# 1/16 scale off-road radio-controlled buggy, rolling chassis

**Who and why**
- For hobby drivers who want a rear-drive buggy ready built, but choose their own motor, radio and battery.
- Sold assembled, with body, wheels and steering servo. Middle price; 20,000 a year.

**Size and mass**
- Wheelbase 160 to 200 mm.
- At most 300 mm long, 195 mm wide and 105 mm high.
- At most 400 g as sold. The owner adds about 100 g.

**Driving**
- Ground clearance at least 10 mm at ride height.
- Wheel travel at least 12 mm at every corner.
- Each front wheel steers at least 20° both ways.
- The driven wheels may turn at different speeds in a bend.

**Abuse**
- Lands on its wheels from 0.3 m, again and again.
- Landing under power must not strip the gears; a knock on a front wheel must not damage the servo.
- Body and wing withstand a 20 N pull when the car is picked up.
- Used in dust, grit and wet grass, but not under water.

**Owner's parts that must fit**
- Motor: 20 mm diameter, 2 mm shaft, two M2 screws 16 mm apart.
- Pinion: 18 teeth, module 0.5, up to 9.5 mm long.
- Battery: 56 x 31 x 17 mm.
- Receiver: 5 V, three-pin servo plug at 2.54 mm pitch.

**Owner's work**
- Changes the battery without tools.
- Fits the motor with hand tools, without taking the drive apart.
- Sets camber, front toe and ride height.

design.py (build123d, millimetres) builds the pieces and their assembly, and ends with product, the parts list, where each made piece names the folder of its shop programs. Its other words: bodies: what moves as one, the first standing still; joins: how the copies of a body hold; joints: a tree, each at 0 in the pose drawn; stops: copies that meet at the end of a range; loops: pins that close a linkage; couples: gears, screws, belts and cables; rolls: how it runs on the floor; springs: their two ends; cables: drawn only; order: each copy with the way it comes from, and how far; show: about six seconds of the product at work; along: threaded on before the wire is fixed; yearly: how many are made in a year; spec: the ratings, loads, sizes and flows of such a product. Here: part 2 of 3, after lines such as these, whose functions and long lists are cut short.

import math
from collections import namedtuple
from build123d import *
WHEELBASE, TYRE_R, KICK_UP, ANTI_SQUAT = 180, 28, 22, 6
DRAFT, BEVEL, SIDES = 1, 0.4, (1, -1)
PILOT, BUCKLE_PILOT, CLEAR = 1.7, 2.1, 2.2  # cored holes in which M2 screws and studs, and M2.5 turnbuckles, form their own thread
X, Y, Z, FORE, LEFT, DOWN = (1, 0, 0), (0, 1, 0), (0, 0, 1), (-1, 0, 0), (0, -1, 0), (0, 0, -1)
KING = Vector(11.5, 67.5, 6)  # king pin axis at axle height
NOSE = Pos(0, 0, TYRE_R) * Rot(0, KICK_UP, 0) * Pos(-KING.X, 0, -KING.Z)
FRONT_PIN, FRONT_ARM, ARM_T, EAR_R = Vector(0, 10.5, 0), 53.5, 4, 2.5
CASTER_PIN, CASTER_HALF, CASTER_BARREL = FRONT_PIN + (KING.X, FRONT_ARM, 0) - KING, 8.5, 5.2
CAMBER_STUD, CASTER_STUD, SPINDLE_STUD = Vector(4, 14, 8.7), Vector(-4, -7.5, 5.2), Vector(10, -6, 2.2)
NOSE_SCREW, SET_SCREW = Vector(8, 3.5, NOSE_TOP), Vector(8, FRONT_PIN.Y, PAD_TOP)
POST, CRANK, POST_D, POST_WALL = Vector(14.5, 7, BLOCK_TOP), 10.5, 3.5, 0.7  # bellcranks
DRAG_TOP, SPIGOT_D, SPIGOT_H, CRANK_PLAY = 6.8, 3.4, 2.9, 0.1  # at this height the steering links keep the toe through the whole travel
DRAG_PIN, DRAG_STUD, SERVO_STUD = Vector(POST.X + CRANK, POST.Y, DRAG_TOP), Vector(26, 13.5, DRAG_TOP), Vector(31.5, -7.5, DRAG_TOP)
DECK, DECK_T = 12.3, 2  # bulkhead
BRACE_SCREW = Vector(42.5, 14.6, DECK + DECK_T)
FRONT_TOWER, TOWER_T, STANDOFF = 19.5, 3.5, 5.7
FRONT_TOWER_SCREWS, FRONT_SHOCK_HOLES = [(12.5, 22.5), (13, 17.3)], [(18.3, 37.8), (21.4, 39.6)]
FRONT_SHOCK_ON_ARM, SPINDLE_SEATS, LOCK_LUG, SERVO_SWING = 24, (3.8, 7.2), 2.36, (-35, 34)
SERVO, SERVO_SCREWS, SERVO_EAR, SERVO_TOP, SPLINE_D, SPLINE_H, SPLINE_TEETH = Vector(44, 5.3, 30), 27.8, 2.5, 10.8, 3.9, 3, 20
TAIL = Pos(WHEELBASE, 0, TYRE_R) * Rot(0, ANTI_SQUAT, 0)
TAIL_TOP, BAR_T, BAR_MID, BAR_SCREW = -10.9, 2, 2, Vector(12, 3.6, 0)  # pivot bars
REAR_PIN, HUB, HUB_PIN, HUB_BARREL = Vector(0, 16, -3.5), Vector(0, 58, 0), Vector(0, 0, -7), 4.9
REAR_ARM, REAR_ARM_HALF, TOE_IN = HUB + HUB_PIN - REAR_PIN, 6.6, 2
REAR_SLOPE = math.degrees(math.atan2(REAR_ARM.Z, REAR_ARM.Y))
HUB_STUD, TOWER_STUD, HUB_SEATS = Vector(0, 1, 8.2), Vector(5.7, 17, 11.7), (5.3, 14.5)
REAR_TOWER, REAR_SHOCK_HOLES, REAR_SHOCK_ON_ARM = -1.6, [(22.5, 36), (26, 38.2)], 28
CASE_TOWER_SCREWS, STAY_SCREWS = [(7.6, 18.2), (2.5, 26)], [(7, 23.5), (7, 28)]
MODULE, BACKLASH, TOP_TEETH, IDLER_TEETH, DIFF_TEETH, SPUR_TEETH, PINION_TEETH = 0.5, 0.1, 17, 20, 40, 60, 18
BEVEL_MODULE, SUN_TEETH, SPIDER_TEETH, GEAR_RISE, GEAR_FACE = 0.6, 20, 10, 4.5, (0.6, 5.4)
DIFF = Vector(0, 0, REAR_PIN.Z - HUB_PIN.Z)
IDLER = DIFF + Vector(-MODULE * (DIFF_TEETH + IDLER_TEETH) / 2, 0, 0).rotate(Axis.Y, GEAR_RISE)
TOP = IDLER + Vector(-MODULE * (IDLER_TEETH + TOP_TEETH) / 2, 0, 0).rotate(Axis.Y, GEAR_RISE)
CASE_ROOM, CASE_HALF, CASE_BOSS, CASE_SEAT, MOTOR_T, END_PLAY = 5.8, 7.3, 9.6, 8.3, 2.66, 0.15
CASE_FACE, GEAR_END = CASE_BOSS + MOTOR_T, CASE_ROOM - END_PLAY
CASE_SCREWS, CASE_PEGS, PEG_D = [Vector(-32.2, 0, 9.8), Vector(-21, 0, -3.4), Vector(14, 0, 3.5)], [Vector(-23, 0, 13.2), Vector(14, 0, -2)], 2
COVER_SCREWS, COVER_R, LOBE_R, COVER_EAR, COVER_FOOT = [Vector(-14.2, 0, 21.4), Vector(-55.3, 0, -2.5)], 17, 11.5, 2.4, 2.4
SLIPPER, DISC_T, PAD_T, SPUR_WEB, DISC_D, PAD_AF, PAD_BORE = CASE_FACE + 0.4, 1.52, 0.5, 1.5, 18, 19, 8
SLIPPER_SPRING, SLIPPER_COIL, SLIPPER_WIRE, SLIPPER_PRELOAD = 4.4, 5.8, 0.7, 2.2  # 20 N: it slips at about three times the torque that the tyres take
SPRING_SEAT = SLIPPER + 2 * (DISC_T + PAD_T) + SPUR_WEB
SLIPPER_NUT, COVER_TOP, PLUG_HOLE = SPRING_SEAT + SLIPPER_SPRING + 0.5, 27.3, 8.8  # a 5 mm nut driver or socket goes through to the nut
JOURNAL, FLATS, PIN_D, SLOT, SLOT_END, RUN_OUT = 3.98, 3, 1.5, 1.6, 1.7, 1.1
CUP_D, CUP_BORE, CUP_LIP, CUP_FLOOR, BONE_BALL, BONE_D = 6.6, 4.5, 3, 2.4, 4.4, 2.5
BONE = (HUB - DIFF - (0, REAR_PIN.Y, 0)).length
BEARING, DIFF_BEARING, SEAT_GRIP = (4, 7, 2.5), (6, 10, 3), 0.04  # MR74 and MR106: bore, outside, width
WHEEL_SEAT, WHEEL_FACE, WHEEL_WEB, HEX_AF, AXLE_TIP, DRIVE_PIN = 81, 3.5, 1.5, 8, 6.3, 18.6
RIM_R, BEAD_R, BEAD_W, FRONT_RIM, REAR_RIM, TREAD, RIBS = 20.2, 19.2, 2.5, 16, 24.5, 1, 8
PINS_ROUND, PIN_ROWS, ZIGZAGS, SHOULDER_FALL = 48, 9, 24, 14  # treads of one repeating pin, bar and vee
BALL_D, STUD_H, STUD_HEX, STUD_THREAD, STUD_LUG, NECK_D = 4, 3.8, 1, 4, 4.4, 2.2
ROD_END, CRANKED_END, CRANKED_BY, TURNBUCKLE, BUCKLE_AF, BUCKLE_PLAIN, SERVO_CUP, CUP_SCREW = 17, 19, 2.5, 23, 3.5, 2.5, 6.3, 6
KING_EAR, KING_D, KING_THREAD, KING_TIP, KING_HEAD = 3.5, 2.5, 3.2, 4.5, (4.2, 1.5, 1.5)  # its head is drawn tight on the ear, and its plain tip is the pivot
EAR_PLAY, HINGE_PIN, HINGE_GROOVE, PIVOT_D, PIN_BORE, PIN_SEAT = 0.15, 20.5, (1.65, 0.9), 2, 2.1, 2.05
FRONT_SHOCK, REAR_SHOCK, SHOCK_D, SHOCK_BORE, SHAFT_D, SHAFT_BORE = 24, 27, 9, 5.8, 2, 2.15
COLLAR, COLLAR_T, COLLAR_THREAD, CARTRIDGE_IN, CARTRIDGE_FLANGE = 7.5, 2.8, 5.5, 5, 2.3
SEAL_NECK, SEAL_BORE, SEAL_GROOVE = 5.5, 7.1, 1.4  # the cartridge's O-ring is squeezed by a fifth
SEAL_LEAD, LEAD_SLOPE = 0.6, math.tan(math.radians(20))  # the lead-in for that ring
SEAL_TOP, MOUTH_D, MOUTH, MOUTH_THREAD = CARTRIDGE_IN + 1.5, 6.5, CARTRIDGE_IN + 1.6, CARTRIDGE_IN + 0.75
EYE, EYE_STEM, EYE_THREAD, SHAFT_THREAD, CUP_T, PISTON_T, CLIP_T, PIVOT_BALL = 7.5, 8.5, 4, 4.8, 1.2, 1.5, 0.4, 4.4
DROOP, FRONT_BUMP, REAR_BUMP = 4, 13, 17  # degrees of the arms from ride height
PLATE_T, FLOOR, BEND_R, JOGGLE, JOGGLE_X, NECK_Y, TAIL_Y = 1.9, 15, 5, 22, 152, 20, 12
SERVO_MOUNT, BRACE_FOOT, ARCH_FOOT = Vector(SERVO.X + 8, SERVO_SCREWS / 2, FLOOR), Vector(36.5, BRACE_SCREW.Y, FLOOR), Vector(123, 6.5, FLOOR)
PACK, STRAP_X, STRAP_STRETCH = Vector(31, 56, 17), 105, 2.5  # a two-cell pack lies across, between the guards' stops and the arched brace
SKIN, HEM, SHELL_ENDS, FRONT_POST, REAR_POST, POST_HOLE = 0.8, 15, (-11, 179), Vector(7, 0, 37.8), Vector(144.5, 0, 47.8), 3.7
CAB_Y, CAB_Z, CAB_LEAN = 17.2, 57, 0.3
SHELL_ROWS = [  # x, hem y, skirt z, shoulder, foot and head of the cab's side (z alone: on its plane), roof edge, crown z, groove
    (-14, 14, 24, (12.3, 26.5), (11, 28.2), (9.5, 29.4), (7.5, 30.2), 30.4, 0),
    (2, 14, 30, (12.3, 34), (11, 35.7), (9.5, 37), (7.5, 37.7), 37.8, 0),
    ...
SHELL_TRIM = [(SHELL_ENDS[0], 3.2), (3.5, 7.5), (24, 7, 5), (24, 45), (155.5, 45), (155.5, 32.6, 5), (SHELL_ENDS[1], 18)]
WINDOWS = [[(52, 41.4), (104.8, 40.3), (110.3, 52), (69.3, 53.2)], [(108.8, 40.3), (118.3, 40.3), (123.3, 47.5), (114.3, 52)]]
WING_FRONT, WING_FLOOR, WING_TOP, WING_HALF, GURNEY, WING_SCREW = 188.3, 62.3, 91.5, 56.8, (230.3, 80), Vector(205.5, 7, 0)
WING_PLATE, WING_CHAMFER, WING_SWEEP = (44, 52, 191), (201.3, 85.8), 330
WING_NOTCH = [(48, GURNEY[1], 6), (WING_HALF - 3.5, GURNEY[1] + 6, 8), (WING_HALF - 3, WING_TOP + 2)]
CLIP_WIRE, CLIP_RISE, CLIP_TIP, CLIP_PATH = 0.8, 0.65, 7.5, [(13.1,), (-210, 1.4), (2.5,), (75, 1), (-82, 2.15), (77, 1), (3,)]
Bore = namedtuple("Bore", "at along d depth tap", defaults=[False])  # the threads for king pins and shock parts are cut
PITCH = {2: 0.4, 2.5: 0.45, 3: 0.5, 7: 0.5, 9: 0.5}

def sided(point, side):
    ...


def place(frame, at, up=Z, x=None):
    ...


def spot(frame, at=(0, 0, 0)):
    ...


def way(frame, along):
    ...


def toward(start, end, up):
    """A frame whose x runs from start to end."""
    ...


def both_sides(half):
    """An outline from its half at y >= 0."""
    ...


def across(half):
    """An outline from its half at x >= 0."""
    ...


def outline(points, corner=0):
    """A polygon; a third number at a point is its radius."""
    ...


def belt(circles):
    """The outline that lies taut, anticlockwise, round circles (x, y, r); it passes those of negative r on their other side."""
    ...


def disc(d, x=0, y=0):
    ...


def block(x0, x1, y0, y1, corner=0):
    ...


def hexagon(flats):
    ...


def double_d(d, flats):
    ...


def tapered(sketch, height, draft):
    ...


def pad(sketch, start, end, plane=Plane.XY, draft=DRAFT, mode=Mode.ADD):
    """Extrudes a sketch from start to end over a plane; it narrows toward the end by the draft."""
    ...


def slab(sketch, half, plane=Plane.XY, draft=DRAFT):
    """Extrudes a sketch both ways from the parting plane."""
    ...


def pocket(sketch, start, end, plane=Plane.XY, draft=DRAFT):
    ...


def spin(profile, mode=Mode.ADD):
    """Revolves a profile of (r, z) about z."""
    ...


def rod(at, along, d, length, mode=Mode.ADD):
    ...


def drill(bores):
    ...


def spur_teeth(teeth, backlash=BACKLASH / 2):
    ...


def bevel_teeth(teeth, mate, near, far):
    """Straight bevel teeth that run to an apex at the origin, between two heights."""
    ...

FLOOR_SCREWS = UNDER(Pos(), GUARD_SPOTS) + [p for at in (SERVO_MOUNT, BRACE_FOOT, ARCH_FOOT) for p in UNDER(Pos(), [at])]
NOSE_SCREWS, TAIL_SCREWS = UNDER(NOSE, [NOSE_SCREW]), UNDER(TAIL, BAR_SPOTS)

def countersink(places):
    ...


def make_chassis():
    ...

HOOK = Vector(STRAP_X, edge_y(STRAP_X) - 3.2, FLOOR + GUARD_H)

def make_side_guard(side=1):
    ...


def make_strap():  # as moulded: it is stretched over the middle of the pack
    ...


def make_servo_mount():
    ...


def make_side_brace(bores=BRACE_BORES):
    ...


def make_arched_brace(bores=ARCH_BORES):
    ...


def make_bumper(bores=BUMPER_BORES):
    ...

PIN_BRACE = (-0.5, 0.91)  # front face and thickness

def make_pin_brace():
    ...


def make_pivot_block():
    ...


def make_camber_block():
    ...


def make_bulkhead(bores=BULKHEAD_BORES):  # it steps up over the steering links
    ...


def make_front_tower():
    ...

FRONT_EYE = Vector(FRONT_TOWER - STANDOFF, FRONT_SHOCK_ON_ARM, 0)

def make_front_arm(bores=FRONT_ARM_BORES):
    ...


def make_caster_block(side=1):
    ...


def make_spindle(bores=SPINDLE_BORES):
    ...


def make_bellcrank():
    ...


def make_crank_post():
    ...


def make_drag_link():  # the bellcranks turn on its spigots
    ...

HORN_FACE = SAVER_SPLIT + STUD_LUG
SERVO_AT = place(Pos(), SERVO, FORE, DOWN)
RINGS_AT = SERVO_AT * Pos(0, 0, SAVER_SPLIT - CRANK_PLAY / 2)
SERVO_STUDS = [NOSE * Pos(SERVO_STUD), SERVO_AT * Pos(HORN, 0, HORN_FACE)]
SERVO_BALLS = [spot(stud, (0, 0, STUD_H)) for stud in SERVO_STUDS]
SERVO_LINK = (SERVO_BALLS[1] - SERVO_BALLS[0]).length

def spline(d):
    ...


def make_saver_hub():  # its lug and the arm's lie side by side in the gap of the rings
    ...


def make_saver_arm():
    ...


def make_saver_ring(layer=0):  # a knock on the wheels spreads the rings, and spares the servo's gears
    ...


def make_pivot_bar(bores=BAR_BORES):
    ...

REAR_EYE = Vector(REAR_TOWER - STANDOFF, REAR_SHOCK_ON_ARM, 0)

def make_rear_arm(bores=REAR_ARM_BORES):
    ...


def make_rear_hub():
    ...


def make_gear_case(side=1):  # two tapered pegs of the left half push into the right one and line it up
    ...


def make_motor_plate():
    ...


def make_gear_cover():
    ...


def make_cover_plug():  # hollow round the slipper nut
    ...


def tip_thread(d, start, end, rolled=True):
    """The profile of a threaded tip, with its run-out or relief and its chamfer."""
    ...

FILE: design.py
TOP_SHAFT = [(0, -8.3), (JOURNAL / 2 - 0.2, -8.3), (JOURNAL / 2, -8.1), (JOURNAL / 2, -GEAR_END), (2.5, -GEAR_END), (2.5, GEAR_FACE[0]),
             *[(MODULE * (TOP_TEETH / 2 + 1), z) for z in GEAR_FACE], (2.5, GEAR_FACE[1]), (2.5, GEAR_END), (JOURNAL / 2, GEAR_END),
             (JOURNAL / 2, SLIPPER_NUT - 1.8), *tip_thread(2.5, SLIPPER_NUT - 1.8, SLIPPER_NUT + 3.3, rolled=False)]

def flats(start, end):
    for s in SIDES:
        pocket(block(s * FLATS / 2, s * 3, -3, 3), start, end, draft=0)


def make_top_shaft():
    with BuildPart() as part:
        spin(TOP_SHAFT)
        pocket(disc(12) - spur_teeth(TOP_TEETH), *GEAR_FACE, draft=0)
        flats(SLIPPER, SLIPPER_NUT)
    return part.part


def make_idler():
    with BuildPart() as part:
        pad(spur_teeth(IDLER_TEETH), *GEAR_FACE, draft=0)
        spin([(0, -GEAR_END), (2.5, -GEAR_END), (2.5, -5.4), (3.3, -5.4), (3.45, GEAR_FACE[0]), (2.5, GEAR_FACE[0]), (2.5, GEAR_END), (0, GEAR_END)])
        drill([Bore((0, 0, -6), Z, 4, 12)])
    return part.part


IDLER_SHAFT, IDLER_KNURL, CROSS_PIN, CROSS_KNURL, CENTRE_PIN = 16, (4.1, 3), 7.3, 1.5, 10


def make_idler_shaft():  # knurled in the middle
    (d, knurl), end = IDLER_KNURL, IDLER_SHAFT / 2
    half = [(0, end), (JOURNAL / 2 - 0.2, end), (JOURNAL / 2, end - 0.2), (JOURNAL / 2, knurl), (d / 2, knurl)]
    with BuildPart() as part:
        spin(half + [(r, -z) for r, z in half[::-1]])
    return part.part


def make_cross_pin():  # knurled at the end that goes in last
    return make_dowel(PIN_D, CROSS_PIN)


DRUM, DIFF_HUB = (14.8, 18.4, 5.6), (6.8, 2.3)
DIFF_BORES = [Bore((s * DRUM[1] / 2, 0, 0), (-s, 0, 0), PIN_D - 0.04, CROSS_PIN + 0.2) for s in SIDES]


def make_diff_gear():  # open and greased; the pin in its hub runs in both sun gears and keeps it centred
    bore, outer, half = DRUM
    with BuildPart() as part:
        spin([(bore / 2, 0), (bore / 2 + 0.05, -half), (outer / 2 - 0.1, -half), (outer / 2, 0), (outer / 2, half), (bore / 2 + 0.05, half)])
        pad(Rot(0, 0, GEAR_RISE) * spur_teeth(DIFF_TEETH) - disc(outer - 1), GEAR_FACE[0] + 0.6, GEAR_FACE[1], draft=0)
        slab(block(-2, 2, -bore / 2 - 0.5, bore / 2 + 0.5), 1)
        slab(disc(DIFF_HUB[0]), DIFF_HUB[1])
        drill([*DIFF_BORES, Bore((0, 0, -half), Z, PIVOT_D - 0.02, 2 * half)])
    return part.part


SUN_D, SUN_HUB, SUN_BACK, SUN_END, SOCKET, SPIDER_HEEL = 14.6, 5.98, 3.95, 11.4, 5.8, 6.3


def make_sun_gear(bore=True):
    with BuildPart() as part:
        add(bevel_teeth(SUN_TEETH, SPIDER_TEETH, 1.5, 4))
        spin([(0, 2.5), (3.7, 2.5), (4.2, 1.5), (6.2, 2.4), (6.2, 4), (0, 4)], Mode.INTERSECT)
        spin([(0, SUN_BACK), (SUN_D / 2, SUN_BACK), (SUN_D / 2, 5.4), (3.5, 5.4), (3.5, GEAR_END), (SUN_HUB / 2, GEAR_END), (SUN_HUB / 2, SUN_END), (0, SUN_END)])
        pocket(double_d(4.15, FLATS + 0.15), SUN_END, SUN_END - SOCKET, draft=0.55)
        drill([Bore((0, 0, 0), Z, PIN_SEAT, SUN_END)] * bore)
    return part.part


def make_spider_gear():
    with BuildPart() as part:
        add(bevel_teeth(SPIDER_TEETH, SUN_TEETH, 4, SPIDER_HEEL))
        spin([(0, 4.4), (1.6, 4.4), (2.5, 4), (3.5, 5.7), (3.5, SPIDER_HEEL), (0, SPIDER_HEEL)], Mode.INTERSECT)
        pad(disc(3.4), SPIDER_HEEL, 7.1)
        drill([Bore((0, 0, 4), Z, PIN_D + 0.15, 4)])
    return part.part


def make_spur_gear():
    with BuildPart() as part:
        pad(spur_teeth(SPUR_TEETH), -2, 2, draft=0)
        for s in SIDES:
            pocket(hexagon(PAD_AF + 0.2), s * 2, s * SPUR_WEB / 2)
        drill([Bore((0, 0, -2), Z, 4.15, 4)])
    return part.part


DISC_HOLE = double_d(4.2, FLATS + 0.2)


def make_slipper_plate():
    with BuildPart() as part:
        pad(disc(DISC_D) - DISC_HOLE, 0, DISC_T, draft=0)
    return part.part


def make_slipper_pad():
    with BuildPart() as part:
        pad(hexagon(PAD_AF) - disc(PAD_BORE), 0, PAD_T, draft=0)
    return part.part


def drive_cup(toward):
    """The slotted cup round a dogbone's ball at the origin, open toward +z or -z."""
    drill([Bore((0, 0, toward * CUP_LIP), (0, 0, -toward), CUP_BORE, CUP_LIP + CUP_FLOOR)])
    pocket(block(-5, 5, -SLOT / 2, SLOT / 2), toward * CUP_LIP, -toward * SLOT_END, draft=0)


STUB = SUN_END - REAR_PIN.Y
OUTDRIVE = [(0, STUB - 5.5), (1.8, STUB - 5.5), (2, STUB - 5.3), (2, STUB), (CUP_D / 2 - 0.3, STUB), (CUP_D / 2, STUB + 0.3), (CUP_D / 2, CUP_LIP), (0, CUP_LIP)]


def make_outdrive():
    with BuildPart() as part:
        spin(OUTDRIVE)
        drive_cup(1)
        flats(STUB - 6, STUB)
    return part.part


REAR_SEAT = WHEEL_SEAT - HUB.Y
REAR_AXLE = [(0, -CUP_LIP), (CUP_D / 2, -CUP_LIP), (CUP_D / 2, HUB_SEATS[0] - 0.4), (2.5, HUB_SEATS[0] - 0.4), (2.5, HUB_SEATS[0]), (JOURNAL / 2, HUB_SEATS[0]),
             (JOURNAL / 2, REAR_SEAT - 0.2), *tip_thread(3, REAR_SEAT - 0.2, REAR_SEAT + AXLE_TIP)]


def make_rear_axle():
    with BuildPart() as part:
        spin(REAR_AXLE)
        drive_cup(-1)
        drill([Bore((-2, 0, DRIVE_PIN), X, PIN_D + 0.05, 4)])
    return part.part


HEX_START = HUB_SEATS[1] + BEARING[2] + END_PLAY
HEX_MID = (HEX_START + 0.4 + REAR_SEAT) / 2


def make_wheel_hex():
    with BuildPart() as part:
        slab(hexagon(HEX_AF), REAR_SEAT - HEX_MID, Plane.XY.offset(HEX_MID), 0)
        pad(disc(5.6), HEX_START + 0.4, HEX_START)
        drill([Bore((0, 0, HEX_START), Z, 4.15, 7)])
        pocket(block(-3.6, 3.6, -0.83, 0.83), HEX_START, DRIVE_PIN + PIN_D / 2, draft=0)
    return part.part


BONE_END, BONE_FILLET, BONE_CENTRE = 1.8, 1, 0.7


def make_dogbone():
    with BuildPart() as part:
        rod((0, 0, 0), Z, BONE_D, BONE)
        with Locations((0, 0, 0), (0, 0, BONE)):
            Sphere(BONE_BALL / 2)
        pad(disc(6), -BONE_END, BONE + BONE_END, draft=0, mode=Mode.INTERSECT)
        fillet([e for e in part.edges().filter_by(GeomType.CIRCLE) if math.isclose(2 * e.radius, BONE_D)], BONE_FILLET)
        spin([(0, BONE + BONE_END - BONE_CENTRE), (BONE_CENTRE, BONE + BONE_END), (0, BONE + BONE_END)], Mode.SUBTRACT)  # centre hole
        drill([Bore((-3, 0, z), X, PIN_D, 6) for z in (0, BONE)])
    return part.part


FRONT_SEAT = WHEEL_SEAT - KING.Y
AXLE_STEP = SPINDLE_SEATS[1] + BEARING[2] + END_PLAY
FRONT_AXLE = [(0, SPINDLE_SEATS[0]), (JOURNAL / 2, SPINDLE_SEATS[0]), (JOURNAL / 2, AXLE_STEP), (2.5, AXLE_STEP), (2.5, AXLE_STEP + 0.4), (4.7, AXLE_STEP + 0.4),
              (4.7, FRONT_SEAT), *tip_thread(3, FRONT_SEAT, FRONT_SEAT + AXLE_TIP)]
AXLE_BORE = Bore((0, 0, SPINDLE_SEATS[0]), Z, 2.5, 5, True)


def make_front_axle():
    with BuildPart() as part:
        spin(FRONT_AXLE)
        pad(hexagon(HEX_AF), 0, 30, draft=0, mode=Mode.INTERSECT)
        drill([AXLE_BORE])
    return part.part


# ---- Wheels; z points outward from the face that the hex bears on

def make_wheel(width):
    face, back = WHEEL_FACE, WHEEL_FACE - width
    with BuildPart() as part:
        spin([(1.6, 0), (1.6, WHEEL_WEB), (5.2, WHEEL_WEB), (5.8, face - 0.3), (7, face), (17.6, face - 0.5), (18.3, face), (RIM_R, face), (RIM_R, face - 1), (BEAD_R, face - 1),
              (BEAD_R, back + 1), (RIM_R, back + 1), (RIM_R, back), (18.2, back), (17.8, face - 1.8, 0.5), (7.2, face - 1.3), (6.3, 0), (6.2, -3), (1.6, -3)])
        pocket(hexagon(HEX_AF + 0.2), -3, 0, draft=0)
        for k in range(RIBS):
            with BuildPart(mode=Mode.PRIVATE) as rib:
                pad(block(5.9, 18.4, -0.6, 0.6), face - 1, -9, draft=0.6)
                pocket(outline([(5, -2.6), (14, -2.6, 4), (18.6, -8.5), (18.6, -10), (5, -10)]), -1, 1, Plane.XZ, 0)
            add(Rot(0, 0, 360 * k / RIBS) * rib.part)
    return part.part


CASING_R, REAR_FLAT = TYRE_R - TREAD, 5.8

def crown(z, flat):
    """A casing's radius at z from its middle plane: flat so far and then sloping, or part of a sphere."""
    return CASING_R - max(z - flat, 0) * math.tan(math.radians(SHOULDER_FALL)) if flat else math.sqrt(CASING_R**2 - z**2)

def casing(width, flat):
    w, r, edge = width / 2, CASING_R, crown(width / 2 + 0.4, flat)
    outer = [(BEAD_R, w - 1), (RIM_R, w - 1), (RIM_R, w + 0.2), (RIM_R + 1.6, w + 1.3), (edge - 0.9, w + 1.3), (edge, w + 0.4)]
    inner = [(BEAD_R, w - BEAD_W), (RIM_R, w - BEAD_W), (edge - 1.3, w - 1.3)]
    with BuildSketch(Plane.XZ) as section:
        with BuildLine():
            for s in SIDES:
                Polyline([(x, s * z) for x, z in outer[::-1] + inner])
            for (x, z), top in ((outer[-1], r), (inner[-1], r - 1.4)):
                if flat:
                    Polyline((x, z), (top, flat), (top, -flat), (x, -z))
                else:
                    ThreePointArc((x, z), (math.hypot(x, z), 0), (x, -z))
        make_face()
    revolve(section.sketch, Axis.Z)


def make_front_tyre():
    pin = Plane.YZ.offset(CASING_R - 0.3).location * Solid.make_cone(0.75, 0.45, TREAD + 0.3)
    with BuildPart() as part:
        casing(FRONT_RIM, 0)
        add([Rot(0, 0, 360 * (k + row % 2 / 2 + 0.25) / PINS_ROUND) * Rot(0, 4 * (row - PIN_ROWS // 2), 0) * pin for row in range(PIN_ROWS) for k in range(PINS_ROUND)], clean=False)
    return part.part


def make_rear_tyre():
    step, flat, half = 360 / ZIGZAGS, REAR_FLAT, math.pi * (CASING_R - 1.2) / ZIGZAGS - 0.08
    lug = lambda sketch: Plane.YZ.offset(-0.5).location * tapered(sketch, TREAD + 0.45, 8)
    bar = Pos(CASING_R, 0, 0) * lug(belt([(0, -0.5, 0.62), (0, 0.5, 0.62)]))
    vee = Pos(CASING_R, 0, flat) * Rot(0, -SHOULDER_FALL, 0) * lug(outline([(0, 0.2), (half, 4.4), (half, 6.2), (0, 2), (-half, 6.2), (-half, 4.4)]))
    tick = Pos(CASING_R - 4.4, -0.4, REAR_RIM / 2 + 0.6) * Solid.make_box(2.7, 0.8, 1.1)
    with BuildPart() as part:
        casing(REAR_RIM, flat)
        add([Pos(0, 0, 2.25 * row) * Rot(0, 0, step * (k + row % 2 / 2 + 0.25) / 2) * bar for row in range(-2, 3) for k in range(2 * ZIGZAGS)]
            + [Rot(flip, 0, step * (k + 0.5)) * piece for flip in (0, 180) for k in range(ZIGZAGS) for piece in (vee, tick)], clean=False)
    return part.part


FOAM_R = CASING_R - 2


def make_foam(width):
    with BuildPart() as part:
        pad(disc(2 * FOAM_R) - disc(2 * BEAD_R), BEAD_W - width / 2, width / 2 - BEAD_W, draft=0)
    return part.part


# ---- Links and pivots

CUP_R, CUP_FACE = 3.1, -1.3


def ball_seat():
    """The seat of a ball cup, whose mouth snaps over the ball from above."""
    Sphere(BALL_D / 2 + 0.05, mode=Mode.SUBTRACT)
    spin([(0, 0), (1.8, 0), (1.8, -1.05), (2.1, CUP_FACE - 0.1), (0, CUP_FACE - 0.1)], Mode.SUBTRACT)


def rod_end_bores(crank):
    return [Bore((CRANKED_END if crank else ROD_END, crank * CRANKED_BY, 0), FORE, BUCKLE_PILOT, 8.5)]


def make_rod_end(crank=0):
    path = [(1, 0), (3, 0), (8, crank * CRANKED_BY), (CRANKED_END, crank * CRANKED_BY)] if crank else [(1, 0), (ROD_END, 0)]
    with BuildPart() as part:
        Sphere(CUP_R, rotation=(90, 0, 0))
        add(Solid.make_loft([Plane.YZ.offset(x).location * Pos(y, 0) * hexagon(4).wire() for x, y in path], ruled=True))
        pocket(outline([(-4, CUP_FACE), (3.2, CUP_FACE), (6.5, -2.1), (6.5, -4), (-4, -4)]), -6, 6, Plane.XZ, 0)
        if crank:  # at full bump and lock its neck passes under the bulkhead
            pocket(outline([(2.7, 1.5), (6.5, 1.5), (8, 2.1), (8, 4), (2.7, 4)]), -6, 6, Plane.XZ, 0)
        ball_seat()
        drill(rod_end_bores(crank))
    return part.part


SERVO_CUP_BORE = Bore((SERVO_CUP, 0, 0), FORE, PILOT, 3.3)


def make_servo_cup():  # two of them, on a short screw, make the servo's link
    with BuildPart() as part:
        Sphere(CUP_R, rotation=(90, 0, 0))
        pocket(disc(8), CUP_FACE, -CUP_R, draft=0)
        rod((SERVO_CUP, 0, 0), FORE, 3.6, 3.8)
        ball_seat()
        drill([SERVO_CUP_BORE])
    return part.part


def button(d, height, key):
    return [(0, 0), (d / 2, 0), (d / 2, height * 0.75, height / 2), (key * 0.65, height), (0, height)]


def button_head(d, height, key):
    spin(button(d, height, key))
    pocket(hexagon(key), height, height * 0.3, draft=0)


KING_BLANK = KING_D - 0.65 * PITCH[KING_D]


def make_king_pin():
    r, tip, plain = PIVOT_D / 2, -KING_EAR - KING_TIP, -PITCH[KING_D]
    with BuildPart() as part:
        spin([(0, 0), (KING_BLANK / 2, 0), (KING_BLANK / 2, plain), (KING_D / 2, plain), (KING_D / 2, -KING_THREAD), (r, -KING_THREAD), (r, tip + 0.2), (r - 0.2, tip), (0, tip)])
        button_head(*KING_HEAD)
    return part.part


HINGE_PROFILE = [(0, -HINGE_PIN), (0.8, -HINGE_PIN), (1, 0.2 - HINGE_PIN), (1, 0), (1.7, 0), (1.7, 0.5), (1.4, 0.8), (0, 0.8)]
GROOVE_ENDS = [PIN_BRACE[0] - SET_SCREW.X + s * HINGE_GROOVE[1] / 2 for s in (-1, 1)]


def make_hinge_pin():
    with BuildPart() as part:
        spin(HINGE_PROFILE)
        pocket(disc(3) - disc(HINGE_GROOVE[0]), *GROOVE_ENDS, draft=0)  # for the set screw
    return part.part


# ---- Shocks; z runs up to the top eye at 0, x along the eyes

SHOCK_EYE, SHOCK_HEAD = 3.4, 5.5


def make_shock_body(length, mouth=True):
    r = SHOCK_D / 2
    steps = [(SEAL_BORE, SEAL_GROOVE), (7, MOUTH_THREAD)] * mouth + [(MOUTH_D, MOUTH), (SHOCK_BORE, length - SHOCK_HEAD)]
    with BuildPart() as part:
        spin([(0, -2.5), (2.9, -2.5), (r, -4.5, 1), (r, 4.5 - length), (r - 0.3, 4.5 - length), (r - 0.3, -length), (0, -length)])
        slab(belt([(0, 0, 3), (-2.9, -3.6, 0.5), (2.9, -3.6, 0.5)]), SHOCK_EYE / 2, Plane.YZ)
        drill([Bore((-3, 0, 0), X, 3.5, 6), *[Bore((0, 0, -length), Z, d, depth) for d, depth in steps]])
        if mouth:
            spin([(0, -length), (SEAL_BORE / 2 + SEAL_LEAD * LEAD_SLOPE, -length), (SEAL_BORE / 2, SEAL_LEAD - length), (0, SEAL_LEAD - length)], Mode.SUBTRACT)
    return part.part


COLLAR_BORES = [Bore((0, 0, 0), DOWN, SHOCK_D, COLLAR_T, True)]


def make_collar(bores=COLLAR_BORES):
    with BuildPart() as part:
        pad(disc(11.2) - disc(SHOCK_D - 0.7), -COLLAR_T, 0, draft=0)
        with PolarLocations(5.8, 18):
            Cylinder(0.5, 2, align=(Align.CENTER, Align.CENTER, Align.MAX), mode=Mode.SUBTRACT)
        drill(bores)
    return part.part


SEAL_POCKET, SEAL_FLOOR = 3.7, -1.3


def make_cartridge():  # z counts from the end of the body, on which its flange seats
    with BuildPart() as part:
        spin([(0, SEAL_FLOOR), (4.5, SEAL_FLOOR), (4.5, 0), (SEAL_NECK / 2, 0), (SEAL_NECK / 2, SEAL_GROOVE), (3.5, SEAL_GROOVE), (3.5, CARTRIDGE_IN - 0.35), (3.15, CARTRIDGE_IN), (0, CARTRIDGE_IN)])
        pad(hexagon(8) & disc(8.8), -CARTRIDGE_FLANGE, SEAL_FLOOR, draft=0)
        drill([Bore((0, 0, CARTRIDGE_IN), DOWN, SEAL_POCKET, CARTRIDGE_IN - SEAL_FLOOR), Bore((0, 0, 0), DOWN, SHAFT_BORE, 3)])
    return part.part


def make_ring(bore, d, height):
    with BuildPart() as part:
        pad(disc(d) - disc(bore), 0, height, draft=0)
    return part.part


def make_seal_spacer():
    return make_ring(CLEAR, SEAL_POCKET - 0.15, 1.5)


def make_seal_cover():
    with BuildPart() as part:
        pad(disc(MOUTH_D - 0.2), CARTRIDGE_IN, SEAL_TOP, draft=0)
        pad(disc(SEAL_POCKET - 0.15), CARTRIDGE_IN, SEAL_FLOOR + 3.8, draft=0)
        drill([Bore((0, 0, 0), Z, SHAFT_BORE, SEAL_TOP)])
    return part.part


def make_piston():
    with BuildPart() as part:
        pad(disc(SHOCK_BORE - 0.2) - disc(SHAFT_BORE), 0, PISTON_T, draft=0)
        with PolarLocations(SHOCK_BORE / 2, 2):
            Cylinder(0.6, 4, mode=Mode.SUBTRACT)  # the oil passes here
    return part.part


def shock_ends(front, side, droop=0):
    frame, tower_x, (y, z), eye = (NOSE, FRONT_TOWER, FRONT_SHOCK_HOLES[0], FRONT_EYE) if front else (TAIL, REAR_TOWER, REAR_SHOCK_HOLES[0], REAR_EYE)
    return spot(frame, (tower_x - STANDOFF, side * y, z)), spot(arm_place(front, side, droop), eye)


def arm_place(front, side, droop=0):
    frame, pin, slope = (NOSE, FRONT_PIN, 0) if front else (TAIL, REAR_PIN, REAR_SLOPE)
    return frame * Pos(sided(pin, side)) * Rot(90 + side * (slope - droop - 90), 0, 0)


SHOCK_LENGTH, SHOCK_OPEN = ({body: math.dist(*shock_ends(body == FRONT_SHOCK, 1, droop)) for body in (FRONT_SHOCK, REAR_SHOCK)} for droop in (0, DROOP))
SHAFT_TOP, GROOVES = PISTON_T + 2 * CLIP_T + 0.8, (0, PISTON_T + CLIP_T)  # counted from the lower clip, which meets the seal cover at full droop
GROOVE_D, GROOVE_W = 1.5, 0.5  # DIN 6799
SHAFT_FOOT = {body: body - SEAL_TOP - length + EYE_STEM - EYE_THREAD for body, length in SHOCK_OPEN.items()}
SPRING_LENGTH = {body: length - EYE - CUP_T - COLLAR - COLLAR_T for body, length in SHOCK_LENGTH.items()}


def make_shock_shaft(body):
    foot = SHAFT_FOOT[body]
    with BuildPart() as part:
        spin([(0, foot), (0.8, foot), (SHAFT_D / 2, foot + 0.2), (SHAFT_D / 2, SHAFT_TOP), (0, SHAFT_TOP)])
        pocket(disc(3) - disc(SHAFT_D - 0.26), foot + SHAFT_THREAD, foot + SHAFT_THREAD + PITCH[SHAFT_D], draft=0)
        for z in GROOVES:
            pocket(disc(3) - disc(GROOVE_D), z + (CLIP_T - GROOVE_W) / 2, z + (CLIP_T + GROOVE_W) / 2, draft=0)
    return part.part


def make_spring_cup():  # slotted: it slips over the shaft last, and the spring keeps it on the stem of the eye
    with BuildPart() as part:
        spin([(1.1, EYE_STEM - EYE), (2.1, EYE_STEM - EYE), (2.1, 0), (5, 0), (5.6, 0.4), (5.6, CUP_T), (4.7, CUP_T), (4.6, CUP_T + 1), (1.1, CUP_T + 1)])
        pocket(block(0, 6, -1.1, 1.1), 0, CUP_T + 1, draft=0)
    return part.part


EYE_BORES = [Bore((0, 0, EYE_STEM), DOWN, SHAFT_D, EYE_THREAD, True)]


def make_shock_eye(bores=EYE_BORES):  # the shaft is screwed in until it jams at the end of the thread
    with BuildPart() as part:
        slab(disc(6.4), 1.2, Plane.YZ)
        rod((0, 0, 2.6), Z, 4, EYE_STEM - 2.6)
        Sphere(2.18, rotation=(0, 90, 0), mode=Mode.SUBTRACT)
        drill([Bore((-2, 0, 0), X, 3.9, 4), *bores])
    return part.part


def make_pivot_ball():
    with BuildPart() as part:
        Sphere(2.1)
        rod((0, 0, -PIVOT_BALL / 2), Z, 3.5, PIVOT_BALL)
        drill([Bore((0, 0, -3), Z, SHAFT_BORE, 6)])
    return part.part


SLEEVE = SHOCK_EYE / 2 + 0.1
STANDOFF_PROFILE = [(1.65, -SLEEVE), (1.65, SLEEVE), (2.3, SLEEVE), (2.7, STANDOFF)]


def make_standoff():  # the screw clamps it to the tower, and the shock swings on its sleeve
    with BuildPart() as part:
        spin([(PIN_BORE / 2, -SLEEVE), *STANDOFF_PROFILE, (PIN_BORE / 2, STANDOFF)])
    return part.part


# ---- Shell and wing

def shell_section(row, inset, hem):
    x, hem_y, skirt, shoulder, foot, head, roof, crown, groove = row
    cab = [p if isinstance(p, tuple) else (CAB_Y + (CAB_Z - p) * CAB_LEAN, p) for p in (foot, head)]
    half = [*[(hem_y - 0.06 * (z - HEM), z) for z in (hem, skirt)], shoulder, *cab, roof, (3.8, crown), (2.2, crown - groove)]
    points = [Vector(x, y, z) for y, z in across(half)]
    inward = [Vector(X).cross(b - a).normalized() for a, b in zip(points, points[1:])]
    points = [p + (a + b) * inset / (1 + a.dot(b)) for p, a, b in zip(points, inward[:1] + inward, inward + inward[-1:])]
    edges, last = [], points[0]
    for a, p, b in zip(points, points[1:], points[2:]):
        start, end = (p + (q - p) * min(1 / (q - p).length, 0.35) for q in (a, b))
        edges += [Edge.make_line(last, start), Edge.make_bezier(start, p, end)]
        last = end
    return Wire([*edges, Edge.make_line(last, points[-1]), Edge.make_line(points[-1], points[0])])


def shell_form(inset, hem):
    """The solid under the shell's outer face or, inset by the skin, under its inner face."""
    hollow = [(133, 15, 2), (145, 13, 4), (151, 9.5, 8), (162, 7.5, 3), (166, 0, 3)]
    lean = math.atan(CAB_LEAN)
    with BuildPart() as part:
        add(Solid.make_loft([shell_section(row, inset, hem) for row in SHELL_ROWS], ruled=True))
        pocket(outline(both_sides([(x + inset / 2 * ((x > 160) - (x < 140)), y + inset / 2 * (y > 0), r) for x, y, r in hollow])), REAR_POST.Z - inset, 54, draft=-30)
        bulge = outline([(0, 4.5 + inset), (21.8 - inset, 8 + inset, 2 - inset), (21.8 - inset, 21.2 - inset, 2 - inset), (12, 22.6 - inset), (0, 22.6 - inset)])
        add(Pos(159.5, 0, 34.8) * Rot(-90, 0, 0) * Rot(0, 0, 200) * revolve(Plane.XZ.location * bulge, Axis.Z, 140, mode=Mode.PRIVATE))  # over the spur gear
        pad(belt([(28, 0, 4.2 - inset), (31.5, 0, 2.6 - inset)]), 40 - inset, 44.8 - inset, draft=14)  # scoop
        for s in SIDES:
            pane = Plane((0, s * CAB_Y, CAB_Z), x_dir=(-s, 0, 0), z_dir=(0, s * math.cos(lean), math.sin(lean)))
            for window in WINDOWS:
                pocket(outline([(-s * x, (z - CAB_Z) / math.cos(lean)) for x, z in window], 1.2), 0.05 - inset, -0.55 - inset, pane, 52)
    return part.part


def make_shell():
    with BuildPart() as part:
        add(shell_form(0, HEM - 1))
        add(shell_form(SKIN, HEM - 2), mode=Mode.SUBTRACT)
        pad(outline(both_sides(SHELL_TRIM)), HEM, 70, draft=0, mode=Mode.INTERSECT)
        drill([Bore(post + (0, 0, 1), DOWN, POST_HOLE, 3) for post in (FRONT_POST, REAR_POST)])
    return part.part


def wing_form(grow, top):
    """The solid that lies in the wing or, grown by the skin, holds it."""
    z, g, axis = WING_FLOOR - grow, grow, Axis((GURNEY[0] + WING_SWEEP, 0, 0), Z)
    front_view = [(12.2 + g / 3, z, 2 + g), (15.2 + g / 3, z + 1.6, 2 - g), (42 + g / 3, z + 1.6, 6 + g), (WING_HALF - 1.6 + g, 73 - g / 2, 5 + g), (WING_HALF - 0.7 + g, top)]
    ramp = [(216.5 + g, 55), (GURNEY[0] - 1.2 + g, 76.5 - g / 3, 3 + g), (GURNEY[0] - 0.3 + g, top + 1), (260, top + 1), (260, 55)]
    with BuildPart() as part:
        pad(outline(across(front_view)), WING_FRONT - 4 - top + WING_TOP, 240, Plane.YZ, 0)
        add(revolve(Plane.XZ.location * outline(ramp), axis, 30, mode=Mode.PRIVATE).rotate(axis, -15), mode=Mode.SUBTRACT)
        fillet([e for e in part.edges(Select.NEW) if e.center().Z < top - 0.1], 2 + g)
        ridge = [(WING_FRONT - 6, -10.5), (WING_SCREW.X - 1.5, 0), (WING_FRONT - 6, 10.5)]
        pocket(outline(ridge, 1.5), z - 0.05, z + 1.1, draft=45)
    return part.part


def make_wing():
    floor_y, plate_y, plate_x = WING_PLATE
    with BuildPart() as part:
        add(wing_form(SKIN, WING_TOP + 1))
        add(wing_form(0, WING_TOP + 2), mode=Mode.SUBTRACT)
        pad(outline(both_sides([(WING_FRONT, floor_y), (plate_x, plate_y), (plate_x, 60), (240, 60)])), 50, WING_TOP, draft=0, mode=Mode.INTERSECT)
        pocket(outline(across(WING_NOTCH)), 220, 240, Plane.YZ, 0)
        pocket(outline([(plate_x, WING_CHAMFER[1]), (WING_CHAMFER[0], WING_TOP), (plate_x, WING_TOP)]), -60, 60, Plane.XZ, 0)
        drill([Bore(sided(WING_SCREW, s) + (0, 0, WING_FLOOR), DOWN, CLEAR, 1) for s in SIDES])
    return part.part


WASHER_T = 2.2


def make_wing_washer():
    with BuildPart() as part:
        pad(block(-1.8, 1.8, -WING_SCREW.Y, WING_SCREW.Y), 0, 1.2)
        for s in SIDES:
            with Locations((0, s * WING_SCREW.Y)):
                spin([(0, 0), (4.6, 0), (4.6, 0.7), (2.7, WASHER_T), (0, WASHER_T)])
        countersink([Pos(0, s * WING_SCREW.Y, WASHER_T) for s in SIDES])
    return part.part


def make_body_clip():
    with BuildPart() as part:
        with BuildLine() as wire:
            at, heading = Vector(CLIP_TIP, 0), Vector(FORE)
            for step in CLIP_PATH:
                leg = JernArc(at, heading, step[1], step[0]) if step[1:] else Line(at, at + heading * step[0])
                at, heading = leg @ 1, leg % 1
        sweep(Plane.YZ.offset(CLIP_TIP).location * disc(CLIP_WIRE), wire.wire())
    return part.part


# ---- Standard parts

def make_screw(length, d=2, flange=False):
    with BuildPart() as part:
        spin([(0, 0), (d / 2, 0), (d / 2, 0.25 - length), (d / 2 - 0.25, -length), (0, -length)])
        button_head(*((3.8, 1.3, 1.5) if d == 2 else (4.7, 1.4, 1.5)))
        if flange:
            pad(disc(5), 0, 0.35, draft=0)
    return part.part


def make_flat_screw(length):
    with BuildPart() as part:
        spin([(0, 0), (2.24, 0), (1, -1.24), (1, 0.2 - length), (0.8, -length), (0, -length)])
        pocket(hexagon(1.5), 0, -0.9, draft=0)
    return part.part


def make_set_screw(length, tip):
    with BuildPart() as part:
        spin([(0, 0), (1, 0), (1, 1 - tip - length), (tip, -length), (0, -length)])
        pocket(hexagon(0.9), 0, -1.2, draft=0)
    return part.part


def make_lock_nut(d):
    flats, nut, height = {2: (4, 1.6, 2.2), 2.5: (5, 2, 2.75), 3: (5.5, 2.4, 4)}[d]
    with BuildPart() as part:
        pad(hexagon(flats), 0, nut, draft=0)
        spin([(0, nut), (flats * 0.47, nut), (flats * 0.47, height, 0.4), (0, height)])
        drill([Bore((0, 0, 0), Z, d, height)])
    return part.part


def make_ball_stud():
    with BuildPart() as part:
        spin([(0, -STUD_THREAD), (0.8, -STUD_THREAD), (1, 0.2 - STUD_THREAD), (1, 0), (NECK_D / 2, 0), (NECK_D / 2, STUD_H), (0, STUD_H)])
        pad(hexagon(BALL_D), 0, STUD_HEX, draft=0)
        with Locations((0, 0, STUD_H)):
            Sphere(BALL_D / 2)
    return part.part


def make_turnbuckle():
    end = TURNBUCKLE / 2
    half = [(0, end), (1, end), (1.25, end - 0.25), (1.25, BUCKLE_PLAIN), (1.1, BUCKLE_PLAIN), (1.1, 0)]
    with BuildPart() as part:
        spin(half + [(r, -z) for r, z in half[-2::-1]])
        pad(hexagon(BUCKLE_AF), -BUCKLE_AF / 2, BUCKLE_AF / 2, draft=0)
    return part.part


def make_dowel(d, length):
    with BuildPart() as part:
        Cylinder(d / 2, length, align=(Align.CENTER, Align.CENTER, Align.MIN))
        chamfer(part.edges().filter_by(GeomType.CIRCLE), d / 10)
    return part.part


def make_bearing_ring(size, outer):
    bore, d, width = size
    face, r = (d / 2, bore / 2 + 0.55) if outer else (bore / 2, bore / 2 + 0.5)
    with BuildPart() as part:
        spin([(face, 0), (r, 0), (r, width / 2 - 0.5), (r + 0.5, width / 2), (r, width / 2 + 0.5), (r, width), (face, width)])
    return part.part


def make_o_ring(bore):
    with BuildPart() as part:
        Torus(bore / 2 + 0.5, 0.5)
    return part.part

def make_e_clip():
    with BuildPart() as part:
        pad(disc(4) - disc(GROOVE_D) - outline([(0, -0.64), (0.8, -0.64), (2.2, -1), (2.2, 1), (0.8, 0.64), (0, 0.64)]), 0, CLIP_T, draft=0)
    return part.part

def make_servo(shaft=False):
    """The case, or the output shaft with its spline."""
    play = 0.05 * (not shaft)
    r, foot = SPLINE_D / 2 + play, SERVO_TOP - 6
    output = [(0, foot - play), (r + 1, foot - play), (r + 1, foot + 1 + play), (r, foot + 1 + play), (r, SERVO_TOP), (0, SERVO_TOP)]
    case = lambda length: block(-6.1, 6.1, SERVO.Y - length / 2, SERVO.Y + length / 2, 0.8)
    with BuildPart() as part:
        if shaft:
            spin(output)
            pad(spline(SPLINE_D), SERVO_TOP, SERVO_TOP + SPLINE_H, draft=0)
            drill([Bore((0, 0, SERVO_TOP + SPLINE_H), DOWN, 2, 5.5)])
        else:
            pad(case(22.8), -15.9, SERVO_TOP - 4, draft=0)
            pad(case(32.3), 0, SERVO_EAR, draft=0)
            pad(disc(11.6), 0, SERVO_TOP, draft=0)
            spin(output, Mode.SUBTRACT)
            drill([Bore((0, SERVO.Y + s * SERVO_SCREWS / 2, 0), Z, CLEAR, SERVO_EAR) for s in SIDES])
    return part.part


SERVO_PLUG = Vector(71, 13, FLOOR + 1.3)


def make_servo_plug():
    with BuildPart() as part:
        slab(block(0, 14, -4, 4), 1.3, draft=0)
        drill([Bore((14, 2.54 * k, 0), FORE, 1, 6) for k in (-1, 0, 1)])
    return part.part


# ---- Places; corners run front right, front left, rear right, rear left

CORNERS = [(front, s) for front in (True, False) for s in SIDES]
FRAMES = [NOSE, NOSE, TAIL, TAIL]
BODIES = [FRONT_SHOCK, FRONT_SHOCK, REAR_SHOCK, REAR_SHOCK]
KINGS = [NOSE * Pos(sided(KING, s)) for s in SIDES]
HUBS = [TAIL * Pos(sided(HUB + HUB_PIN, s)) * Rot(s * REAR_SLOPE, 0, s * TOE_IN) * Rot(-s * REAR_SLOPE, 0, 0) * Pos(-HUB_PIN) for s in SIDES]
AXLES = [place(at, (0, 0, 0), (0, s, 0), FORE) for at, s in zip(KINGS + HUBS, SIDES * 2)]
WHEELS = [axle * Pos(0, 0, seat) for axle, seat in zip(AXLES, [FRONT_SEAT] * 2 + [REAR_SEAT] * 2)]
TYRES = [wheel * Pos(0, 0, WHEEL_FACE - rim / 2) for wheel, rim in zip(WHEELS, [FRONT_RIM] * 2 + [REAR_RIM] * 2)]
SHOCKS = [place(Pos(), top, top - eye, way(frame, X)) for (top, eye), frame in zip((shock_ends(*c) for c in CORNERS), FRAMES)]
MOUTHS = [at * Pos(0, 0, -body) for at, body in zip(SHOCKS, BODIES)]
SHAFTS = [at * Pos(0, 0, SEAL_TOP + SHOCK_OPEN[body] - SHOCK_LENGTH[body]) for at, body in zip(MOUTHS, BODIES)]
EYES = [at * Pos(0, 0, -SHOCK_LENGTH[body]) for at, body in zip(SHOCKS, BODIES)]
SUNS = [place(TAIL, DIFF, (0, s, 0), FORE) for s in SIDES]
OUTDRIVES = [at * Pos(0, 0, REAR_PIN.Y) for at in SUNS]
BONES = [place(Pos(), a.position, b.position - a.position, way(TAIL, FORE)) for a, b in zip(OUTDRIVES, HUBS)]
TOP_AT = place(TAIL, TOP, Y, IDLER - TOP)
IDLER_AT = place(TAIL, IDLER, Y, IDLER - TOP) * Rot(0, 0, 180 / IDLER_TEETH)
STUDS = [stud for frame, inner, carriers, outer in ((NOSE, CAMBER_STUD, KINGS, CASTER_STUD), (TAIL, TOWER_STUD, HUBS, HUB_STUD), (NOSE, DRAG_STUD, KINGS, SPINDLE_STUD))
         for s, carrier in zip(SIDES, carriers) for stud in (frame * Pos(sided(inner, s)), carrier * Pos(sided(outer, s)))]  # inner and outer end of four camber links and two steering links
BALLS = [spot(stud, (0, 0, STUD_H)) for stud in STUDS]
HANDS = [0, 1, 0, 1, 0, 1]  # which end of each link has the right-hand thread
LINK_ENDS = [[toward(a, b, way(STUDS[2 * k], Z)) for a, b in ((BALLS[2 * k + h], BALLS[2 * k + 1 - h]), (BALLS[2 * k + 1 - h], BALLS[2 * k + h]))] for k, h in enumerate(HANDS)]
SERVO_CUPS = [toward(a, b, way(stud, Z)) for a, b, stud in zip(SERVO_BALLS, SERVO_BALLS[::-1], SERVO_STUDS)]
BUCKLES = [place(a, ((b.position - a.position).length / 2, -CRANKED_BY * (k > 3), 0), FORE, Y) for k, (a, b) in enumerate(LINK_ENDS)]
BEARINGS = [axle * Pos(0, 0, z) for axle, zs in zip(AXLES, [SPINDLE_SEATS] * 2 + [HUB_SEATS] * 2) for z in zs]
BEARINGS += [place(TAIL, at + (0, s * CASE_ROOM, 0), (0, s, 0)) for at in (TOP, IDLER) for s in SIDES]
KING_PINS = [place(at, (0, 0, e * (CASTER_HALF + KING_EAR)), (0, 0, e)) for at in KINGS for e in SIDES]
KING_PINS += [place(at, sided(pin, s) + (e * (half + KING_EAR), 0, 0), (e, 0, 0)) for ats, pin, half in ((KINGS, CASTER_PIN, CASTER_BARREL), (HUBS, HUB_PIN, HUB_BARREL)) for at, s in zip(ats, SIDES) for e in SIDES]
TOWER_SCREWS = [place(frame, (x, s * y, z), FORE) for frame, x, spots in ((NOSE, FRONT_TOWER, FRONT_TOWER_SCREWS), (TAIL, REAR_TOWER, CASE_TOWER_SCREWS), (TAIL, REAR_TOWER, STAY_SCREWS)) for s in SIDES for y, z in spots]
ALONG_X = Plane.YZ.location

if __name__ == "__main__":
    def many(piece, places):
        return [at * piece for at in places]

    def pair(frame, at, up=Z):
        return [place(frame, sided(at, s), up) for s in SIDES]

    assembly = Compound(children=[
        Pos() * make_chassis(),  # Chassis-1
        Pos() * make_side_guard(1),  # Right guard-1
        Pos() * make_side_guard(-1),  # Left guard-1
        Pos(STRAP_X, 0, HOOK.Z) * make_strap(),  # Battery strap-1
        *many(make_servo_mount(), pair(Pos(), SERVO_MOUNT)),  # Servo mount
        *many(make_side_brace(), pair(Pos(), BRACE_FOOT)),  # Side brace
        Pos() * make_arched_brace(),  # Arched brace-1
        *many(make_flat_screw(8), FLOOR_SCREWS + TAIL_SCREWS),  # Chassis screw
        *many(make_flat_screw(14), NOSE_SCREWS),  # Nose screw
        NOSE * make_bumper(),  # Bumper-1
        NOSE * make_pivot_block(),  # Pivot block-1
        NOSE * Pos(PIN_BRACE[0], 0, 0) * ALONG_X * make_pin_brace(),  # Pin brace-1
        *many(make_hinge_pin(), pair(NOSE, FRONT_PIN + (PIN_BRACE[0], 0, 0), FORE)),  # Hinge pin
        *many(make_set_screw(3, 0.25), pair(NOSE, SET_SCREW - (0, 0, (PIVOT_D - HINGE_GROOVE[0]) / 2))),  # Set screw
        NOSE * make_camber_block(),  # Camber block-1
        *many(make_crank_post(), pair(NOSE, POST)),  # Crank post
        *many(make_bellcrank(), pair(NOSE, POST)),  # Bellcrank
        NOSE * make_drag_link(),  # Drag link-1
        *many(make_screw(6, flange=True), pair(NOSE, DRAG_PIN + (0, 0, SPIGOT_H))),  # Link screw
        *many(make_servo_cup(), SERVO_CUPS),  # Servo cup
        place(SERVO_CUPS[0], ((SERVO_LINK + CUP_SCREW) / 2, 0, 0), X) * make_set_screw(CUP_SCREW, 0.75),  # Cup screw-1
        SERVO_AT * make_servo(),  # Servo-1
        SERVO_AT * make_servo(shaft=True),  # Servo shaft-1
        Pos(SERVO_PLUG) * make_servo_plug(),  # Servo plug-1
        *many(make_screw(8), pair(Pos(), (SERVO.X - SERVO_EAR, SERVO_MOUNT.Y, SERVO.Z), FORE)),  # Servo screw
        SERVO_AT * make_saver_hub(),  # Saver hub-1
        RINGS_AT * make_saver_ring(0),  # Saver ring-1
        RINGS_AT * make_saver_ring(1),  # Middle saver ring-1
        RINGS_AT * make_saver_ring(2),  # Outer saver ring-1
        SERVO_AT * make_saver_arm(),  # Saver arm-1
        SERVO_AT * Pos(0, 0, HORN_FACE + CRANK_PLAY) * make_screw(10, flange=True),  # Saver screw-1
        NOSE * make_bulkhead(),  # Bulkhead-1
        *many(make_screw(16), pair(NOSE, (POST.X, POST.Y, DECK + DECK_T))),  # Post screw
        *many(make_screw(8), TOWER_SCREWS + pair(NOSE, BRACE_SCREW + (0, 0, DECK_T))),  # Tower screw
        NOSE * make_front_tower(),  # Front tower-1
        *many(make_front_arm(), [arm_place(True, s) for s in SIDES]),  # Front arm
        KINGS[0] * make_caster_block(1),  # Right caster block-1
        KINGS[1] * make_caster_block(-1),  # Left caster block-1
        *many(make_spindle(), [KINGS[0], KINGS[1] * Rot(180, 0, 0)]),  # Spindle
        *many(make_front_axle(), AXLES[:2]),  # Front axle
        *many(make_screw(4, 2.5), [place(at, (0, 0, SPINDLE_SEATS[0]), DOWN) for at in AXLES[:2]]),  # Axle screw
        *many(make_king_pin(), KING_PINS),  # King pin
        *many(make_pivot_bar(), [TAIL * Pos(BAR_MID, 0, 0) * Rot(0, 0, turn) for turn in (0, 180)]),  # Pivot bar
        *many(make_dowel(2, 18), pair(TAIL, REAR_PIN + (BAR_MID - 9, 0, 0), X)),  # Rear hinge pin
        *many(make_rear_arm(), [arm_place(False, s) for s in SIDES]),  # Rear arm
        *many(make_rear_hub(), [HUBS[0], HUBS[1] * Rot(0, 0, 180)]),  # Rear hub
        *many(make_rear_axle(), AXLES[2:]),  # Rear axle
        *many(make_dowel(PIN_D, 7), [at * Pos(-3.5, 0, DRIVE_PIN) * ALONG_X for at in AXLES[2:]]),  # Drive pin
        *many(make_wheel_hex(), AXLES[2:]),  # Wheel hex
        *many(make_dogbone(), BONES),  # Dogbone
        *many(make_ring(PIN_D - 0.6, PIN_D, 6), [at * Pos(-3, 0, z) * ALONG_X for at in BONES for z in (0, BONE)]),  # Dogbone pin
        TAIL * make_gear_case(1),  # Right case-1
        TAIL * make_gear_case(-1),  # Left case-1
        place(TAIL, CASE_SCREWS[2] - (0, CASE_HALF, 0), LEFT) * make_screw(14),  # Case screw-1
        TAIL * make_motor_plate(),  # Motor plate-1
        *many(make_screw(20), [place(TAIL, at - (0, CASE_SEAT, 0), LEFT) for at in CASE_SCREWS[:2]]),  # Plate screw
        TAIL * make_gear_cover(),  # Gear cover-1
        *many(make_screw(5), [place(TAIL, at + (0, CASE_FACE + COVER_FOOT, 0), Y) for at in COVER_SCREWS]),  # Cover screw
        TOP_AT * Pos(0, 0, COVER_TOP) * make_cover_plug(),  # Cover plug-1
        TOP_AT * make_top_shaft(),  # Top shaft-1
        *many(make_slipper_plate(), [TOP_AT * Pos(0, 0, z) for z in (SLIPPER, SPRING_SEAT - DISC_T)]),  # Slipper plate
        *many(make_slipper_pad(), [TOP_AT * Pos(0, 0, SLIPPER + DISC_T + z) for z in (0, PAD_T + SPUR_WEB)]),  # Slipper pad
        TOP_AT * Pos(0, 0, SLIPPER + DISC_T + PAD_T + SPUR_WEB / 2) * make_spur_gear(),  # Spur gear-1
        TOP_AT * Pos(0, 0, SPRING_SEAT) * make_ring(SLIPPER_COIL - 2 * SLIPPER_WIRE, SLIPPER_COIL, SLIPPER_SPRING),  # Slipper spring-1
        TOP_AT * Pos(0, 0, SPRING_SEAT + SLIPPER_SPRING) * make_ring(2.7, 6, 0.5),  # Slipper washer-1
        TOP_AT * Pos(0, 0, SLIPPER_NUT) * make_lock_nut(2.5),  # Slipper nut-1
        IDLER_AT * make_idler(),  # Idler-1
        IDLER_AT * make_idler_shaft(),  # Idler shaft-1
        SUNS[0] * make_diff_gear(),  # Differential gear-1
        *many(make_cross_pin(), [place(SUNS[0], (s * (DRUM[1] / 2 - 0.2 - CROSS_PIN), 0, 0), (s, 0, 0)) for s in SIDES]),  # Cross pin
        SUNS[0] * Pos(0, 0, -CENTRE_PIN / 2) * make_dowel(PIVOT_D, CENTRE_PIN),  # Centre pin-1
        *many(make_spider_gear(), [place(SUNS[0], (0, 0, 0), (s, 0, 0), Y) for s in SIDES]),  # Spider gear
        *many(make_sun_gear(), SUNS),  # Sun gear
        *many(make_outdrive(), OUTDRIVES),  # Outdrive
        *many(make_bearing_ring(BEARING, False), BEARINGS),  # Bearing inner
        *many(make_bearing_ring(BEARING, True), BEARINGS),  # Bearing outer
